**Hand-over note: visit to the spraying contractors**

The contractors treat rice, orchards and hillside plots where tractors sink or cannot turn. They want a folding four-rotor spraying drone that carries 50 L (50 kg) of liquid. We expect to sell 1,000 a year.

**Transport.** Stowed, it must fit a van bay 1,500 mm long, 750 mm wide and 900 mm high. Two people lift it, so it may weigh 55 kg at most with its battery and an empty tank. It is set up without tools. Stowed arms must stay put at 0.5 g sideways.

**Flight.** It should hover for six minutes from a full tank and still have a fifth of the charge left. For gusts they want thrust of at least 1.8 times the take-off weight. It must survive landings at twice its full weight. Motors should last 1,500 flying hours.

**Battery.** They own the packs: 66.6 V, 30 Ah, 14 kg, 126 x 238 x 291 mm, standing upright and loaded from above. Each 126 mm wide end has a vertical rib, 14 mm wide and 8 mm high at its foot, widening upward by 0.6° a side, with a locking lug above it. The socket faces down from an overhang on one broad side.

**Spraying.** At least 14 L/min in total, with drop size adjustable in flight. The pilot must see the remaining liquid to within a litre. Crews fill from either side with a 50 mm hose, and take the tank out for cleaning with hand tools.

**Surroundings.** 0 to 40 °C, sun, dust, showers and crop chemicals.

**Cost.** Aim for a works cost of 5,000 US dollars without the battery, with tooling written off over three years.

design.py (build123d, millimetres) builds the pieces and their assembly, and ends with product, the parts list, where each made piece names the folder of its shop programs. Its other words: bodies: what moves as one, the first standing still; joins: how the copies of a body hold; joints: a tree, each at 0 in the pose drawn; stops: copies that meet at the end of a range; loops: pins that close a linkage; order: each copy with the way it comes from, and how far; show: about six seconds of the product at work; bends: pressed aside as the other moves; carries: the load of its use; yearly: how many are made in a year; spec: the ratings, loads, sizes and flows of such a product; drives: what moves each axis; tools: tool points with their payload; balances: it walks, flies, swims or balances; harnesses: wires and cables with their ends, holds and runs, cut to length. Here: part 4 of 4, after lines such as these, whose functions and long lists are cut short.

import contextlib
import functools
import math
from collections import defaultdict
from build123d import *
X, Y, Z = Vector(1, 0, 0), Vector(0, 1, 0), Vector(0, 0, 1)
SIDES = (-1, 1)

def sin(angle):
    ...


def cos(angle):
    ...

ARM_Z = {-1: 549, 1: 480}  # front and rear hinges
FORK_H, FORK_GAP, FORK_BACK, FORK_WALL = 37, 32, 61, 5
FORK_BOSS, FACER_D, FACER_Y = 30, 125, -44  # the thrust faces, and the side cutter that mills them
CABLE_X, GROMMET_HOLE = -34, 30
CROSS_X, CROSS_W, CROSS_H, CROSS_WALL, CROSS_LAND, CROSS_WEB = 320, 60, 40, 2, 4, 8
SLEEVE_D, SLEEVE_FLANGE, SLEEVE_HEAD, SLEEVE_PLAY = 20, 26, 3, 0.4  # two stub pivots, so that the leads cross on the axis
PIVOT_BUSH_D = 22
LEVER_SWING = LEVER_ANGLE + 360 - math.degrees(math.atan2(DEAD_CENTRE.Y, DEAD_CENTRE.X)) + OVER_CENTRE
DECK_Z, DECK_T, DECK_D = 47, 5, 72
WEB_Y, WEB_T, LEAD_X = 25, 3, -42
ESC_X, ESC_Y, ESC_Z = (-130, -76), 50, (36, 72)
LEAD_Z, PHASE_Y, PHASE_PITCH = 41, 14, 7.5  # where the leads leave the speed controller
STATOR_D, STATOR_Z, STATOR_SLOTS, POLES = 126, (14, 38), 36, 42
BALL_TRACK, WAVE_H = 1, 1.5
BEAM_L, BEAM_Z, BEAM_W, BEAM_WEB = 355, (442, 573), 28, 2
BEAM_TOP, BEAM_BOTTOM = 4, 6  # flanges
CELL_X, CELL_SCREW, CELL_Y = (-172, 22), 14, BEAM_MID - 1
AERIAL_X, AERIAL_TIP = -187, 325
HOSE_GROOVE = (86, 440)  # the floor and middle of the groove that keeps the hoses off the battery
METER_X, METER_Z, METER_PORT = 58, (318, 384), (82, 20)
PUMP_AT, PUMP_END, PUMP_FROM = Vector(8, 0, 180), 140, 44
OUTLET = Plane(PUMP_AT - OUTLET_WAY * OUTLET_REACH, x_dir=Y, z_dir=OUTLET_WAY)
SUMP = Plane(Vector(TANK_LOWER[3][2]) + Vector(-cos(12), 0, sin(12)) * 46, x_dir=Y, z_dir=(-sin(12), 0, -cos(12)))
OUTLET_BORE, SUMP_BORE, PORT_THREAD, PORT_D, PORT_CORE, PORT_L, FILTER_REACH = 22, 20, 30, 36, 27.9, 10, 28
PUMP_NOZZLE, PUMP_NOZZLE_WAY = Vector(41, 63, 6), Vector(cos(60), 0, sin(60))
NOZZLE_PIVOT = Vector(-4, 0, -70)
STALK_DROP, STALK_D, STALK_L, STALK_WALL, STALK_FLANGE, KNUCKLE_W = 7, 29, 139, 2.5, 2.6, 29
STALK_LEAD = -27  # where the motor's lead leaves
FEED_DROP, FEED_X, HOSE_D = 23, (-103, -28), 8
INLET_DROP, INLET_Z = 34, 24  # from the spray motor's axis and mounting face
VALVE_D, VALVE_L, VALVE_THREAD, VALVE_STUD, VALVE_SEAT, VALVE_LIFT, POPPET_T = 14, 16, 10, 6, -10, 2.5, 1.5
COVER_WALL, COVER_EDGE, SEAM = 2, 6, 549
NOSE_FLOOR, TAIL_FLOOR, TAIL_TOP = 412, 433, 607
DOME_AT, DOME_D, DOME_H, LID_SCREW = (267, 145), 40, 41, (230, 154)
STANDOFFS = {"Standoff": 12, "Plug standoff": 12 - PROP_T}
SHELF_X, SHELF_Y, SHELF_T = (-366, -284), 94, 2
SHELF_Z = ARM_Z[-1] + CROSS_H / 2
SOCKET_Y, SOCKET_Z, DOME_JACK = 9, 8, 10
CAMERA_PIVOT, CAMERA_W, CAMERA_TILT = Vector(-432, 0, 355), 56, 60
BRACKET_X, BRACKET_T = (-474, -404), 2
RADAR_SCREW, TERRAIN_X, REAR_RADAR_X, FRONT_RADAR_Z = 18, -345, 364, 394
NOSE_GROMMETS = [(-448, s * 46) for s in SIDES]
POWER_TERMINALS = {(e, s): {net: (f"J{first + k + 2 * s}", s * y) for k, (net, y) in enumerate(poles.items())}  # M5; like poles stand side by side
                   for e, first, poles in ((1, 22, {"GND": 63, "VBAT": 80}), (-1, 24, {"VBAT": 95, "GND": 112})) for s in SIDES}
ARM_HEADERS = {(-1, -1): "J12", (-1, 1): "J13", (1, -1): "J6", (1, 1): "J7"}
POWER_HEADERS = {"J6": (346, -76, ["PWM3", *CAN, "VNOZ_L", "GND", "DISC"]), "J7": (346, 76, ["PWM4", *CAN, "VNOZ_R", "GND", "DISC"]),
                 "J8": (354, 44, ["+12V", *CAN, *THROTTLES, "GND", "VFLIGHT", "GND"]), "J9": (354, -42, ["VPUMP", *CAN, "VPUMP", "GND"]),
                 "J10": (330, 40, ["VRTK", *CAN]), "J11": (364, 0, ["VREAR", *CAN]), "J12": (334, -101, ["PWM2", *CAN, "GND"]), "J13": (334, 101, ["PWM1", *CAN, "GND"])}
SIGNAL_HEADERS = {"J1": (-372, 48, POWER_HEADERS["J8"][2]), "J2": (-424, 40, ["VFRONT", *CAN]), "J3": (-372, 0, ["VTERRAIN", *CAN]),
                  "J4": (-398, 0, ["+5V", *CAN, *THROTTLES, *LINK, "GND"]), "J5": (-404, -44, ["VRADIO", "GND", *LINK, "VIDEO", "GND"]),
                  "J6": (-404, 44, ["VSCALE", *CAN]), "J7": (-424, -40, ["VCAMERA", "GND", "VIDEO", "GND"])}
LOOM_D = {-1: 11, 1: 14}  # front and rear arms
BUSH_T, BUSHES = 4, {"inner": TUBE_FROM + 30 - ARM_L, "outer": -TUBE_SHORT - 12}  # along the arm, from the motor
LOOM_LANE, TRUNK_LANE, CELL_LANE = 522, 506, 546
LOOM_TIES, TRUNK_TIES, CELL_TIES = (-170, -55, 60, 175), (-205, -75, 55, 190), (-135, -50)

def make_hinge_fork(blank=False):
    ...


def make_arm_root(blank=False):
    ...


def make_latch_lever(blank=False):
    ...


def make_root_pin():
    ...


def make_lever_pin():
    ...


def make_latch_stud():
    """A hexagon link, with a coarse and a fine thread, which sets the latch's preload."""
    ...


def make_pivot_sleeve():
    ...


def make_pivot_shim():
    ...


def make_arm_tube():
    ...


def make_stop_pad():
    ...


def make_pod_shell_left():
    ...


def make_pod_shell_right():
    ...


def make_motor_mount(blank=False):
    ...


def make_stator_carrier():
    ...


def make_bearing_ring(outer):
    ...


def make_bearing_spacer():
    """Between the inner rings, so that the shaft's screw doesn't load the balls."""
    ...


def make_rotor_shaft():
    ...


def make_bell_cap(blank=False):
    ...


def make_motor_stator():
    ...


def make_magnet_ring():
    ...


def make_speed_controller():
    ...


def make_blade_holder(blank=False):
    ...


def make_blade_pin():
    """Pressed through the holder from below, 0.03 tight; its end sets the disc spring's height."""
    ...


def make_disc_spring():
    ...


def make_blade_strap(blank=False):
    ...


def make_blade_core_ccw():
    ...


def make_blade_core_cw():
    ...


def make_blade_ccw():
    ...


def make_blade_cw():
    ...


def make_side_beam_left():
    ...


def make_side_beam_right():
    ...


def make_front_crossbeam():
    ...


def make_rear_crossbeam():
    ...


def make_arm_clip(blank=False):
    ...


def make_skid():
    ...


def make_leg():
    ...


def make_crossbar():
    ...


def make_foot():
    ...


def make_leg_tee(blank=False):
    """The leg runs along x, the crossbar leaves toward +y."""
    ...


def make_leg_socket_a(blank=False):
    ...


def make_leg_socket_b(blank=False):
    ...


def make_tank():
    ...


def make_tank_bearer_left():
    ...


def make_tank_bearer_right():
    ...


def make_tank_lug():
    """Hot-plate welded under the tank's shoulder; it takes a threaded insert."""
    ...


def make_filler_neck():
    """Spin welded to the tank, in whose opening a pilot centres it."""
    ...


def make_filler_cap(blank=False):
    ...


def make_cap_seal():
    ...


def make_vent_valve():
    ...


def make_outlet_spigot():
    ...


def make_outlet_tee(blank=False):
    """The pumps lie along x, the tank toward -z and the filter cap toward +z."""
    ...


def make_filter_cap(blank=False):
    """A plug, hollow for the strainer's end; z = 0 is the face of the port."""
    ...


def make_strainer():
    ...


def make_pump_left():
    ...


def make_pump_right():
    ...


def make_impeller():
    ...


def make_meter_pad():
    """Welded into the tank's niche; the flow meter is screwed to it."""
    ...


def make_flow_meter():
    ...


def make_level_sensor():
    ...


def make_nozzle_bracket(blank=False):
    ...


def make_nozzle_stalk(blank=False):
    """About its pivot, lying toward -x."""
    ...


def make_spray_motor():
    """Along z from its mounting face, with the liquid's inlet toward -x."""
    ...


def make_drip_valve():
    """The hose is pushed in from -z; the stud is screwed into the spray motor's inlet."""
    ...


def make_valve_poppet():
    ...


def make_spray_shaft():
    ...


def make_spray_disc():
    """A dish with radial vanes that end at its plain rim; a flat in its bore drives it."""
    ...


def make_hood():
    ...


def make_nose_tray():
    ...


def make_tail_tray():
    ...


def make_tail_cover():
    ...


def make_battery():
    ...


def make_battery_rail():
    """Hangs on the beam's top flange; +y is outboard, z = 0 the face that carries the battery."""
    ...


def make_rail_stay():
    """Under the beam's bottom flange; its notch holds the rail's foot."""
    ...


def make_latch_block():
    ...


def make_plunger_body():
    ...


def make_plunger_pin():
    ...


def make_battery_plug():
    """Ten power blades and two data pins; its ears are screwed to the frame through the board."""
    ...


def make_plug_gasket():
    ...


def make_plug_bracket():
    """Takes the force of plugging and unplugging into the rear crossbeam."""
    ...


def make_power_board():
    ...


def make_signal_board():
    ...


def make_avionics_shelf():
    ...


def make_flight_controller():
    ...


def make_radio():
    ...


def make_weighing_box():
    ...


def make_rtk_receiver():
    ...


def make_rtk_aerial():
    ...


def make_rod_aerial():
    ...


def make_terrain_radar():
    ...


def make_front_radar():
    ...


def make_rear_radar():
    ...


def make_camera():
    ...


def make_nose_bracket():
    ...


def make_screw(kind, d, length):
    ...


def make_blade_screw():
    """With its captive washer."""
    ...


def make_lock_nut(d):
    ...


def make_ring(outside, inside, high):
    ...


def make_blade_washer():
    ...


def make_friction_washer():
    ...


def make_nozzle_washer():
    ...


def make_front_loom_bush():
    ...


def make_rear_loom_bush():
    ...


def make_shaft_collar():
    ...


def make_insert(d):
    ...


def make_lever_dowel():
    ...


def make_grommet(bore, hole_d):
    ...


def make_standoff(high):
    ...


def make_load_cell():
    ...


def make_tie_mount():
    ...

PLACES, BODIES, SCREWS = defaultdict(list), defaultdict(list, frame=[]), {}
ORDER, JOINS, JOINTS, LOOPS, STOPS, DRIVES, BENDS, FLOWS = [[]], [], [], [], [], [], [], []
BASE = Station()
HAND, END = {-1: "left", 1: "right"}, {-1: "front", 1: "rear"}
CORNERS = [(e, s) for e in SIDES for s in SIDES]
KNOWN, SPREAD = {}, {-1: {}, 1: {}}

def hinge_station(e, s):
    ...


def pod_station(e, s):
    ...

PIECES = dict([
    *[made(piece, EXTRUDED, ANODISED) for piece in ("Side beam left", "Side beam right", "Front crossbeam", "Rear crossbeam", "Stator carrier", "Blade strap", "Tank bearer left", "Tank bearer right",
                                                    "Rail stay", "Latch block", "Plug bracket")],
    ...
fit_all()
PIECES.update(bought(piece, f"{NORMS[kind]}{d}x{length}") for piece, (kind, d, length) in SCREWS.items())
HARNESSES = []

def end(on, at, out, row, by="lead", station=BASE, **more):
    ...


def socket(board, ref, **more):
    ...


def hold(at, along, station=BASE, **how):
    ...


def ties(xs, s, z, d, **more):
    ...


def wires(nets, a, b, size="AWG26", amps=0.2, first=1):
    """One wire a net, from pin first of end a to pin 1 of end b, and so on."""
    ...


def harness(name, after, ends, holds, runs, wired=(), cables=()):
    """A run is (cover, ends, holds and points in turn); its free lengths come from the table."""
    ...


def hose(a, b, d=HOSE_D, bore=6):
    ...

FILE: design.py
def wire_arm(e, s):
    name, hinge, pod = f"{END[e]} {HAND[s]}", hinge_station(e, s), pod_station(e, s)
    esc, late, nets = KNOWN["esc", name], {"after": KNOWN["hinged", name]}, POWER_HEADERS[ARM_HEADERS[e, s]][2]
    at, side = lambda *points: [pod.point(p) for p in points], lambda *points: [(x, s * y, z) for x, y, z in points]
    harness(f"{name} phases", esc, {"esc": end(esc, (ESC_X[1], PHASE_Y, LEAD_Z), X, Y, "bullet", pod, pitch=PHASE_PITCH, amps=100, mm2=6, keyed="by letter"),
                                    "coils": end(KNOWN["stator", name], (-41.5, PHASE_Y, DECK_Z + STATOR_Z[0]), -Z, Y, station=pod, pitch=5.7)},
            {}, [(None, "esc", *at((-48, PHASE_Y, 45)), "coils")], [[phase, f"esc.{k}", f"coils.{k}", "6 mm2 silicone black", 54] for k, phase in enumerate("UVW", 1)])
    gland = {"minus": (-2.7, 0), "plus": (2.7, 0), **{str(k + 1): (1.2 * k - 2.4, 3.4) for k in range(4 if e > 0 else 5)}}
    lugs = {net: abs(y) for net, (_, y) in POWER_TERMINALS[e, s].items()}
    ends = {**{net: socket("Power", ref, by="ring M5", out=[-1, 0, 0], amps=85, mm2=6, **late) for net, (ref, _) in POWER_TERMINALS[e, s].items()},
            "header": socket("Power", ARM_HEADERS[e, s], fitted_in_place=True, **late),
            "esc": end(esc, (ESC_X[1], -8, LEAD_Z), X, Y, station=pod, pins={pin: pod.point((ESC_X[1], y - 8, z + LEAD_Z)) for pin, (y, z) in gland.items()})}
    holds = {**{which: hold((x, 0, 0), X, pod, by=KNOWN[which, name]) for which, x in BUSHES.items()},
             "wall": hold((CABLE_X, FORK_BACK + BEAM_WEB / 2, 0), Y, hinge, by=KNOWN["grommet", e, s], **late)}
    runs = [(None, "esc", *at((-52, -8, 39), (-37, -8, 21), (-52, -5, 4)), "outer"), ("braid", "outer", "inner", hinge.point((30, 0, 0)), hinge.point((-18, 18, 0)), "wall")]
    wired = [["GND", "GND.1", "esc.minus", "AWG10 silicone black", 44], ["VBAT", "VBAT.1", "esc.plus", "AWG10 silicone red", 44]]
    if e < 0:
        held = ties(LOOM_TIES, s, LOOM_LANE, LOOM_D[e], **late)
        runs += [("braid", "wall", *side((-258, 152, 546), (-215, 156, 526)), *held),
                 *[(None, "tie4", *side((222, y + 46, 522), (256, y + 6, 524)), net) for net, y in lugs.items()],
                 ("twisted", "tie4", *side((245, 160, 532), (315, 112, 548)), "header")]
        return harness(f"{name} loom", esc, ends, holds | held, runs, wired + wires(nets, "header", "esc"))
    motor, head = KNOWN["sprayer", s], NOZZLE_PIVOT + Vector(-STALK_L, 0, -STALK_DROP)
    feed = head.Z - FEED_DROP
    pair = lambda way, mate, **more: end(KNOWN["mount", name], (-14, WEB_Y - 5, 2), way, Z, "MR30", pod, mates=mate, **more)
    harness(f"{HAND[s]} sprayer", KNOWN["nozzle", s], {"pair": pair(X, f"{name} loom.sprayer", fitted_in_place=True), "motor": end(motor, head, X, Y, station=pod, pitch=2.1)}, {},
            [("sleeve", "pair", *at((22, 18, -8), (6, 17, -24), (-30, 12, -22), (LEAD_X, 0, -38), (-36, 0, -54), (NOZZLE_PIVOT.X + STALK_LEAD, 0, -64), (-50, 0, head.Z)), "motor")],
            wires(nets[4:], "pair", "motor", "AWG20", 5))
    ends |= {"sprayer": pair(-X, f"{HAND[s]} sprayer.pair"), "inlet": end(KNOWN["valve", s], head + Vector(VALVE_L - INLET_Z, 0, -INLET_DROP), X, Y, "fitting", pod),
             "meter": end("Flow meter-1", (METER_PORT[0], s * METER_PORT[1], METER_Z[1] + 8), Z, Y, "fitting", after="@tank")}
    holds["groove"] = hold((HOSE_GROOVE[0] + HOSE_D / 2 + 0.2, s * 92, HOSE_GROOVE[1] - 2), Y, by="tape", on="Tank-1", after="@tank")
    runs += [(None, "outer", "sprayer"),
             (None, "outer", *at((0, 0, -4), (38, 0, -36), (41, 0, -64), (14, 0, -97), (NOZZLE_PIVOT.X + FEED_X[1], 0, feed), (NOZZLE_PIVOT.X + FEED_X[0], 0, feed)), "inlet"),
             *[(None, "wall", *side((264, 125, 484), (247, y + 18, 500), (254, y + 3, 520)), net) for net, y in lugs.items()],
             ("twisted", "wall", *side((280, 142, 500), (300, 118, 536), (336, 84, 552)), "header"),
             (None, "wall", *side((258, 144, 478), (225, 141, 474), (160, 141, 460), (108, 132, 444)), "groove", *side((86, 44, 434)), "meter")]
    wired += wires(nets[:4], "header", "esc") + wires(nets[4:], "header", "sprayer", "AWG20", 5, first=5)
    harness(f"{name} loom", KNOWN["nozzle", s], ends, holds, runs, wired, [hose("meter", "inlet")])


def wire_unit(name, after, board, ref, unit, *way, holds=None, size="AWG26", amps=0.2):
    """From a header to one unit."""
    nets = (POWER_HEADERS if board == "Power" else SIGNAL_HEADERS)[ref][2]
    harness(name, after, {"header": socket(board, ref, fitted_in_place=unit.get("by") == "lead", keyed="by label"), "unit": unit}, holds or {},
            [("sleeve" if "seal" in way else "twisted", "header", *way, "unit")], wires(nets, "header", "unit", size, amps))


def wire_nose():
    middle, z, boxes = sum(SHELF_X) / 2, SHELF_Z + SHELF_T + SOCKET_Z, "Weighing box-1"
    for piece, ref, length, y in (("Flight controller", "J4", 72, 0), ("Radio", "J5", 64, -54), ("Weighing box", "J6", 64, 54)):
        x, _, nets = SIGNAL_HEADERS[ref]
        wire_unit(piece.lower(), boxes, "Signal", ref, end(f"{piece}-1", (middle - length / 2, y, z), -X, Y, f"JST GH {len(nets)}"), (x + 6, y, z - 20), amps=0.5)
    (x, y), panel = NOSE_GROMMETS[1], NOSE_FLOOR + COVER_WALL / 2
    sealed = lambda s: {"seal": hold((x, s * y, panel), Z, by=KNOWN["seal", x, s * y])}
    closed = KNOWN["signal board"]
    wire_unit("terrain radar", closed, "Signal", "J3", end("Terrain radar-1", (TERRAIN_X, 0, NOSE_FLOOR - 4), Z, Y, pitch=1.2), (-358, 0, 456), (TERRAIN_X, 0, 430))
    wire_unit("front radar", closed, "Signal", "J2", end("Front radar-1", (BRACKET_X[0], 30, FRONT_RADAR_Z - 4), X, Z, pitch=1.2), (-436, 43, 455), "seal", (-452, 40, 394), holds=sealed(1))
    wire_unit("camera", closed, "Signal", "J7", end("Camera-1", CAMERA_PIVOT + Vector(15.5, -14, 0), X, Y, pitch=1.2), (-436, -43, 455), "seal", (-436, -46, 388), (-402, -36, 368), holds=sealed(-1))
    for s in SIDES:
        side = lambda *points: [(x, s * y, z) for x, y, z in points]
        held, cell_z = ties(CELL_TIES, s, CELL_LANE, 3.4), BEAM_Z[1] - BEAM_TOP - 6
        ends = {"box": end(boxes, (middle + 32, 54 + s * SOCKET_Y, z), X, Y, "JST GH 8", keyed="by side"),
                **{END[e]: end(KNOWN["cell", x, s], (x - 19, s * CELL_Y, cell_z), -X, Y, pitch=1.2) for e, x in zip(SIDES, CELL_X)}}
        bridge = lambda e: [f"{END[e]} {HAND[s]} {net}" for net in ("E+", "E-", "S+", "S-")]
        harness(f"{HAND[s]} load cells", boxes, ends, {**held, "fork": hold((-238, s * 153, cell_z + 4), X, by="tape", on=f"Side beam {HAND[s]}-1")},
                [("twisted", "box", (-274, 54 + 24 * s, z), *side((-278, 128, 563)), "fork", "front"), ("twisted", "fork", *side((-200, 154, 551)), *held, "rear")],
                wires(bridge(-1), "box", "front") + wires(bridge(1), "box", "rear", first=5))
        harness(f"{HAND[s]} aerial", boxes, {"radio": end("Radio-1", (middle + 32, s * SOCKET_Y - 54, z), X, Y, "SMA", fitted_in_place=True), "rod": end(KNOWN["aerial", s], (AERIAL_X, s * CELL_Y, BEAM_Z[0] + 6), Z, X)}, {},
                [(None, "radio", (-265, s * SOCKET_Y - 54, 560), *side((-272, 100, 518), (-276, 140, 514), (-250, 156, 500), (-195, 157, 478)), "rod")], cables=[{"kind": "coax", "d": 1.8, "from": "radio", "to": "rod"}])


def wire_tail():
    closed, face = KNOWN["power board"], CROSS_X - CROSS_W / 2
    held = ties(TRUNK_TIES[::-1], 1, TRUNK_LANE, 6.4)
    wire_unit("trunk", closed, "Power", "J8", socket("Signal", "J1"), (336, 52, 562), (300, 128, 556), (262, 158, 516), *held, (-262, 160, TRUNK_LANE), (-284, 120, TRUNK_LANE), (-320, 90, 496), (-366, 56, 470),
              holds=held, size="AWG24", amps=0.7)
    wire_unit("rear radar", closed, "Power", "J11", end("Rear radar-1", (REAR_RADAR_X, 0, TAIL_FLOOR - 4), Z, Y, pitch=1.2), (371, 0, 540), (379, 0, 512), (REAR_RADAR_X, 0, 450))
    wire_unit("RTK receiver", closed, "Power", "J10", end("RTK receiver-1", (face - 14, 0, ARM_Z[1]), -X, Y, "JST GH 4"), (312, 48, 544), (270, 54, 534), (252, 53, 510), (254, 22, 484))
    for s in SIDES:
        y = s * (DOME_AT[1] - DOME_JACK)
        harness(f"{HAND[s]} RTK aerial", "RTK receiver-1", {"receiver": end("RTK receiver-1", (face - 7, s * 30, ARM_Z[1] - 10), s * Y, Z, "SMA"), "dome": end(KNOWN["dome", s], (DOME_AT[0], y, TAIL_TOP), -Z, X, "SMA")}, {},
                [(None, "receiver", (283, s * 100, 476), (278, s * 122, 510), (262, s * 120, 555), "dome")], cables=[{"kind": "coax", "d": 1.8, "from": "receiver", "to": "dome"}])


def wire_tank():
    meter, (x, y), way = "Flow meter-1", METER_PORT, Vector(cos(65), 0, sin(65))
    ends = {"meter": end(meter, (x - 2, 0, METER_Z[0]), -Z, Y, "push-pull 8"), "level": end("Level sensor-1", SUMP.from_local_coords((0, 21, 12.5)), SUMP.y_dir, Y, pitch=1.3)}
    runs, wired = [("sleeve", "meter", "fork"), ("sleeve", "fork", (56, 10, 230), (10, 19, 224), "tie", (-50, 12, 170), "level")], wires(["LEVEL", "GND"], "meter", "level", first=7)
    for s, first in zip(SIDES, (1, 4)):
        unit = f"Pump {HAND[s]}-1"
        ends[HAND[s]] = end(unit, PUMP_AT + way * 26 + Y * s * 126, way, Y, pitch=1.5)
        runs.append(("sleeve", "fork", (66, s * 30, 222), (40, s * 70, 222), (30, s * 114, 222), HAND[s]))
        wired += wires(["VPUMP", "GND", f"{HAND[s]} speed"], "meter", HAND[s], "AWG24", 0.9, first)
        harness(f"{HAND[s]} pump hose", meter, {"pump": end(unit, PUMP_AT + Vector(PUMP_NOZZLE.X, s * PUMP_NOZZLE.Y, PUMP_NOZZLE.Z), PUMP_NOZZLE_WAY, Y, "fitting"),
                                                "meter": end(meter, (x, s * y, METER_Z[0] - 22), -Z, Y, "fitting")}, {}, [(None, "pump", "meter")], cables=[hose("pump", "meter", 12, 8)])
    harness("pumps", meter, ends, {"fork": hold((x - 2, 0, 250), Z), "tie": hold((PORT_D / 2 + 1.4, 0, 14), Y, BASE.at(OUTLET.location), by="tape", on="Outlet tee-1")}, runs, wired)
    held = ties(TRUNK_TIES[-1:], -1, TRUNK_LANE, 4.6)
    wire_unit("spray control", "@tank", "Power", "J9", end(meter, (x - 2, 0, METER_Z[1] - 2), Z, X, pitch=1.5), (336, -52, 562), (300, -128, 556), (262, -158, 516), *held,
              (125, -152, 482), (96, -126, 452), "groove", (84, -14, 432),
              holds=held | {"groove": hold((HOSE_GROOVE[0] + 2.5, -92, HOSE_GROOVE[1] + 5), Y, by="tape", on="Tank-1")}, size="AWG24", amps=1)


for corner in CORNERS:
    wire_arm(*corner)
wire_nose()
wire_tail()
wire_tank()


def copies(piece, shape=None):
    shape = shape or make_screw(*SCREWS[piece])
    return [place * shape for place in PLACES[piece]]


if __name__ == "__main__":
    assembly = Compound(children=[
        *copies("Front crossbeam", make_front_crossbeam()),  # Front crossbeam
        *copies("Side beam left", make_side_beam_left()),  # Side beam left
        *copies("Rear crossbeam", make_rear_crossbeam()),  # Rear crossbeam
        *copies("Hinge fork", make_hinge_fork()),  # Hinge fork
        *copies("Lock nut M6", make_lock_nut(6)),  # Lock nut M6
        *copies("Stop pad", make_stop_pad()),  # Stop pad
        *copies("Front arm grommet", make_grommet(LOOM_D[-1], GROMMET_HOLE)),  # Front arm grommet
        *copies("Arm clip", make_arm_clip()),  # Arm clip
        *copies("Lock nut M4", make_lock_nut(4)),  # Lock nut M4
        *copies("Rear arm grommet", make_grommet(LOOM_D[1], GROMMET_HOLE)),  # Rear arm grommet
        *copies("Load cell", make_load_cell()),  # Load cell
        *copies("Tank bearer left", make_tank_bearer_left()),  # Tank bearer left
        *copies("Battery rail", make_battery_rail()),  # Battery rail
        *copies("Rail stay", make_rail_stay()),  # Rail stay
        *copies("Latch block", make_latch_block()),  # Latch block
        *copies("Plunger body", make_plunger_body()),  # Plunger body
        *copies("Plunger pin", make_plunger_pin()),  # Plunger pin
        *copies("Rod aerial", make_rod_aerial()),  # Rod aerial
        *copies("Tie mount", make_tie_mount()),  # Tie mount
        *copies("Side beam right", make_side_beam_right()),  # Side beam right
        *copies("Tank bearer right", make_tank_bearer_right()),  # Tank bearer right
        *copies("Nose tray", make_nose_tray()),  # Nose tray
        *copies("Tray grommet", make_grommet(3.3, 12)),  # Tray grommet
        *copies("Terrain radar", make_terrain_radar()),  # Terrain radar
        *copies("Nose bracket", make_nose_bracket()),  # Nose bracket
        *copies("Front radar", make_front_radar()),  # Front radar
        *copies("Camera", make_camera()),  # Camera
        *copies("Friction washer", make_friction_washer()),  # Friction washer
        *copies("Signal board", make_signal_board()),  # Signal board
        *copies("Avionics shelf", make_avionics_shelf()),  # Avionics shelf
        *copies("Radio", make_radio()),  # Radio
        *copies("Flight controller", make_flight_controller()),  # Flight controller
        *copies("Weighing box", make_weighing_box()),  # Weighing box
        *copies("Tail tray", make_tail_tray()),  # Tail tray
        *copies("Rear radar", make_rear_radar()),  # Rear radar
        *copies("RTK receiver", make_rtk_receiver()),  # RTK receiver
        *copies("Standoff", make_standoff(STANDOFFS["Standoff"])),  # Standoff
        *copies("Plug bracket", make_plug_bracket()),  # Plug bracket
        *copies("Plug standoff", make_standoff(STANDOFFS["Plug standoff"])),  # Plug standoff
        *copies("Plug gasket", make_plug_gasket()),  # Plug gasket
        *copies("Power board", make_power_board()),  # Power board
        *copies("Battery plug", make_battery_plug()),  # Battery plug
        *copies("Arm root", make_arm_root()),  # Arm root
        *copies("Root pin", make_root_pin()),  # Root pin
        *copies("Latch stud", make_latch_stud()),  # Latch stud
        *copies("Latch lever", make_latch_lever()),  # Latch lever
        *copies("Lever pin", make_lever_pin()),  # Lever pin
        *copies("Pivot shim", make_pivot_shim()),  # Pivot shim
        *copies("Pivot bush", make_ring(PIVOT_BUSH_D, SLEEVE_D, FORK_H - FORK_BOSS)),  # Pivot bush
        *copies("Pivot sleeve", make_pivot_sleeve()),  # Pivot sleeve
        *copies("Lever dowel", make_lever_dowel()),  # Lever dowel
        *copies("Arm tube", make_arm_tube()),  # Arm tube
        *copies("Rear loom bush", make_rear_loom_bush()),  # Rear loom bush
        *copies("Motor mount", make_motor_mount()),  # Motor mount
        *copies("Stator carrier", make_stator_carrier()),  # Stator carrier
        *copies("Bearing outer ring", make_bearing_ring(outer=True)),  # Bearing outer ring
        *copies("Bearing inner ring", make_bearing_ring(outer=False)),  # Bearing inner ring
        *copies("Bearing spacer", make_bearing_spacer()),  # Bearing spacer
        *copies("Bearing spring", make_ring(31.5, 26.5, WAVE_H)),  # Bearing spring
        *copies("Motor stator", make_motor_stator()),  # Motor stator
        *copies("Bell cap", make_bell_cap()),  # Bell cap
        *copies("Rotor shaft", make_rotor_shaft()),  # Rotor shaft
        *copies("Magnet ring", make_magnet_ring()),  # Magnet ring
        *copies("Shaft collar", make_shaft_collar()),  # Shaft collar
        *copies("Speed controller", make_speed_controller()),  # Speed controller
        *copies("Pod shell right", make_pod_shell_right()),  # Pod shell right
        *copies("Pod shell left", make_pod_shell_left()),  # Pod shell left
        *copies("Nozzle bracket", make_nozzle_bracket()),  # Nozzle bracket
        *copies("Nozzle stalk", make_nozzle_stalk()),  # Nozzle stalk
        *copies("Spray motor", make_spray_motor()),  # Spray motor
        *copies("Spray shaft", make_spray_shaft()),  # Spray shaft
        *copies("Drip valve", make_drip_valve()),  # Drip valve
        *copies("Valve poppet", make_valve_poppet()),  # Valve poppet
        *copies("Nozzle washer", make_nozzle_washer()),  # Nozzle washer
        *copies("Spray disc", make_spray_disc()),  # Spray disc
        *copies("Disc washer", make_ring(9, 3.2, 0.8)),  # Disc washer
        *copies("Lock nut M5", make_lock_nut(5)),  # Lock nut M5
        *copies("Front loom bush", make_front_loom_bush()),  # Front loom bush
        *copies("Skid", make_skid()),  # Skid
        *copies("Foot", make_foot()),  # Foot
        *copies("Leg tee", make_leg_tee()),  # Leg tee
        *copies("Leg", make_leg()),  # Leg
        *copies("Leg socket A", make_leg_socket_a()),  # Leg socket A
        *copies("Leg socket B", make_leg_socket_b()),  # Leg socket B
        *copies("Crossbar", make_crossbar()),  # Crossbar
        *copies("Tank", make_tank()),  # Tank
        *copies("Outlet spigot", make_outlet_spigot()),  # Outlet spigot
        *copies("Port gasket", make_ring(PORT_D, PORT_THREAD, 1.8)),  # Port gasket
        *copies("Outlet tee", make_outlet_tee()),  # Outlet tee
        *copies("Meter pad", make_meter_pad()),  # Meter pad
        *copies("Level sensor", make_level_sensor()),  # Level sensor
        *copies("Filler neck", make_filler_neck()),  # Filler neck
        *copies("Strainer", make_strainer()),  # Strainer
        *copies("Filter cap", make_filter_cap()),  # Filter cap
        *copies("Pump left", make_pump_left()),  # Pump left
        *copies("Impeller", make_impeller()),  # Impeller
        *copies("Pump right", make_pump_right()),  # Pump right
        *copies("Flow meter", make_flow_meter()),  # Flow meter
        *copies("Filler cap", make_filler_cap()),  # Filler cap
        *copies("Cap seal", make_cap_seal()),  # Cap seal
        *copies("Vent valve", make_vent_valve()),  # Vent valve
        *copies("Hood", make_hood()),  # Hood
        *copies("Insert", make_insert(4)),  # Insert
        *copies("Tank lug", make_tank_lug()),  # Tank lug
        *copies("Tank insert", make_insert(5)),  # Tank insert
        *copies("Tail cover", make_tail_cover()),  # Tail cover
        *copies("RTK aerial", make_rtk_aerial()),  # RTK aerial
        *copies("Blade holder", make_blade_holder()),  # Blade holder
        *copies("Blade washer", make_blade_washer()),  # Blade washer
        *copies("Blade CW", make_blade_cw()),  # Blade CW
        *copies("Blade strap", make_blade_strap()),  # Blade strap
        *copies("Blade screw", make_blade_screw()),  # Blade screw
        *copies("Blade pin", make_blade_pin()),  # Blade pin
        *copies("Disc spring", make_disc_spring()),  # Disc spring
        *copies("Blade CCW", make_blade_ccw()),  # Blade CCW
        *copies("Blade core CW", make_blade_core_cw()),  # Blade core CW
        *copies("Blade core CCW", make_blade_core_ccw()),  # Blade core CCW
        *copies("Battery", make_battery()),  # Battery
        *copies("Cap screw M6x60"),  # Cap screw M6x60
        *copies("Cap screw M6x16"),  # Cap screw M6x16
        *copies("Cap screw M4x12"),  # Cap screw M4x12
        *copies("Button screw M3x8"),  # Button screw M3x8
        *copies("Flat screw M4x10"),  # Flat screw M4x10
        *copies("Button screw M4x8"),  # Button screw M4x8
        *copies("Cap screw M4x10"),  # Cap screw M4x10
        *copies("Cap screw M4x70"),  # Cap screw M4x70
        *copies("Tapping screw 2.9x9.5"),  # Tapping screw 2.9x9.5
        *copies("Flat screw M6x30"),  # Flat screw M6x30
        *copies("Cap screw M5x30"),  # Cap screw M5x30
        *copies("Cap screw M5x12"),  # Cap screw M5x12
        *copies("Cap screw M4x30"),  # Cap screw M4x30
        *copies("Cap screw M3x10"),  # Cap screw M3x10
        *copies("Button screw M5x45"),  # Button screw M5x45
        *copies("Cap screw M5x55"),  # Cap screw M5x55
        *copies("Cap screw M4x20"),  # Cap screw M4x20
        *copies("Button screw M4x35"),  # Button screw M4x35
        *copies("Tapping screw 3.9x13"),  # Tapping screw 3.9x13
        *copies("Cap screw M4x50"),  # Cap screw M4x50
        *copies("Cap screw M5x14"),  # Cap screw M5x14
        *copies("Button screw M5x10"),  # Button screw M5x10
        *copies("Button screw M5x8"),  # Button screw M5x8
        *copies("Button screw M4x14"),  # Button screw M4x14
    ])

ARMS = {f"{END[e]} {HAND[s]}": -e * s for e, s in CORNERS}  # 1 where the rotor turns anticlockwise
product = {
    "name": "Agricultural spraying drone, 50 L",
    "yearly": 1000,
    "pieces": PIECES,
    "bodies": BODIES,
    "joins": JOINS,
    "joints": JOINTS,
    "loops": LOOPS,
    "stops": STOPS,
    "bends": BENDS,
    "drives": DRIVES,
    "tools": [{"on": "Tank-1", "at": [-80, 0, 500], "payload_kg": 50}],
    "balances": True,
    "carries": [{"on": ["Tank-1"], "newtons": 500}],
    "order": ORDER[0],
    # Rails. VBAT, 66.6 V: 187 A in loaded hover, 215 A at the motors' rating, 520 A for a second or two at full thrust (130 A an arm).
    #   The battery, whose own switch and fuse cut everything, feeds it through the blade plug to the power board, and reports its state by CAN.
    #   VNOZ_L and VNOZ_R (5 A, 8.3 A peak, fused T 8 A) and VPUMP (1.9 A, fused 4 A) branch from it.
    #   Two 12 V converters of 1 A, each behind its own fuse: VFLIGHT (0.5 A) for flight controller, radio and RTK receiver,
    #   and +12V (0.55 A) for radars, camera and weighing box. Each of these units but the flight controller has a resettable fuse.
    #   +5V, 0.5 A, for the flight controller: the signal board's converter, which either 12 V rail feeds through a diode.
    # Each lift motor: its speed controller (phases), on VBAT, CAN and one throttle line (loom). Each spray disc: its own driver, on VNOZ and DISC (rear looms).
    # Pumps and level switch: the flow meter's spray controller (pumps), on VPUMP and CAN (spray control). Load cells: the weighing box.
    # Radars, RTK receiver and weighing box are on CAN. The radio has SBUS and a two-way serial link for routes, RTK corrections and telemetry.
    # Each unit has the harness of its name. Both boards are conformally coated, and their signal plugs are greased.
    "harnesses": HARNESSES,
    "show": [{"move": {f"rear {hand} latch": 98 for hand in HAND.values()}, "seconds": 0.6},
             {"move": {**SPREAD[1], **{f"rear {hand} latch": LEVER_SWING for hand in HAND.values()}}, "seconds": 0.7},
             {"move": {f"front {hand} latch": LEVER_SWING for hand in HAND.values()}, "seconds": 1},
             {"move": {**SPREAD[-1], **{f"{hand} nozzle": 90 for hand in HAND.values()}}, "seconds": 0.5},
             {"move": {"camera tilt": 35, **{f"{hand} valve": VALVE_LIFT for hand in HAND.values()},
                       **{f"{hand} {unit}": 720 for hand in HAND.values() for unit in ("disc", "pump")}}, "seconds": 1.6, "steady": True},
             {"move": {**{f"{arm} rotor": 720 * way for arm, way in ARMS.items()},
                       **{f"{hand} {unit}": 1440 for hand in HAND.values() for unit in ("disc", "pump")}}, "seconds": 1.6, "steady": True}],
    "spec": {"size": [1340, 635, 815], "grams": 49000, "volts": 66.6,  # 35 kg and the 14 kg battery, with the tank empty
             "flows": [{"of": "water", "bar": 0.06, "in": [-80, 0, 400], "out": list(PUMP_AT + PUMP_NOZZLE - PUMP_NOZZLE_WAY * 3), "bore": 5}, *FLOWS]},
}
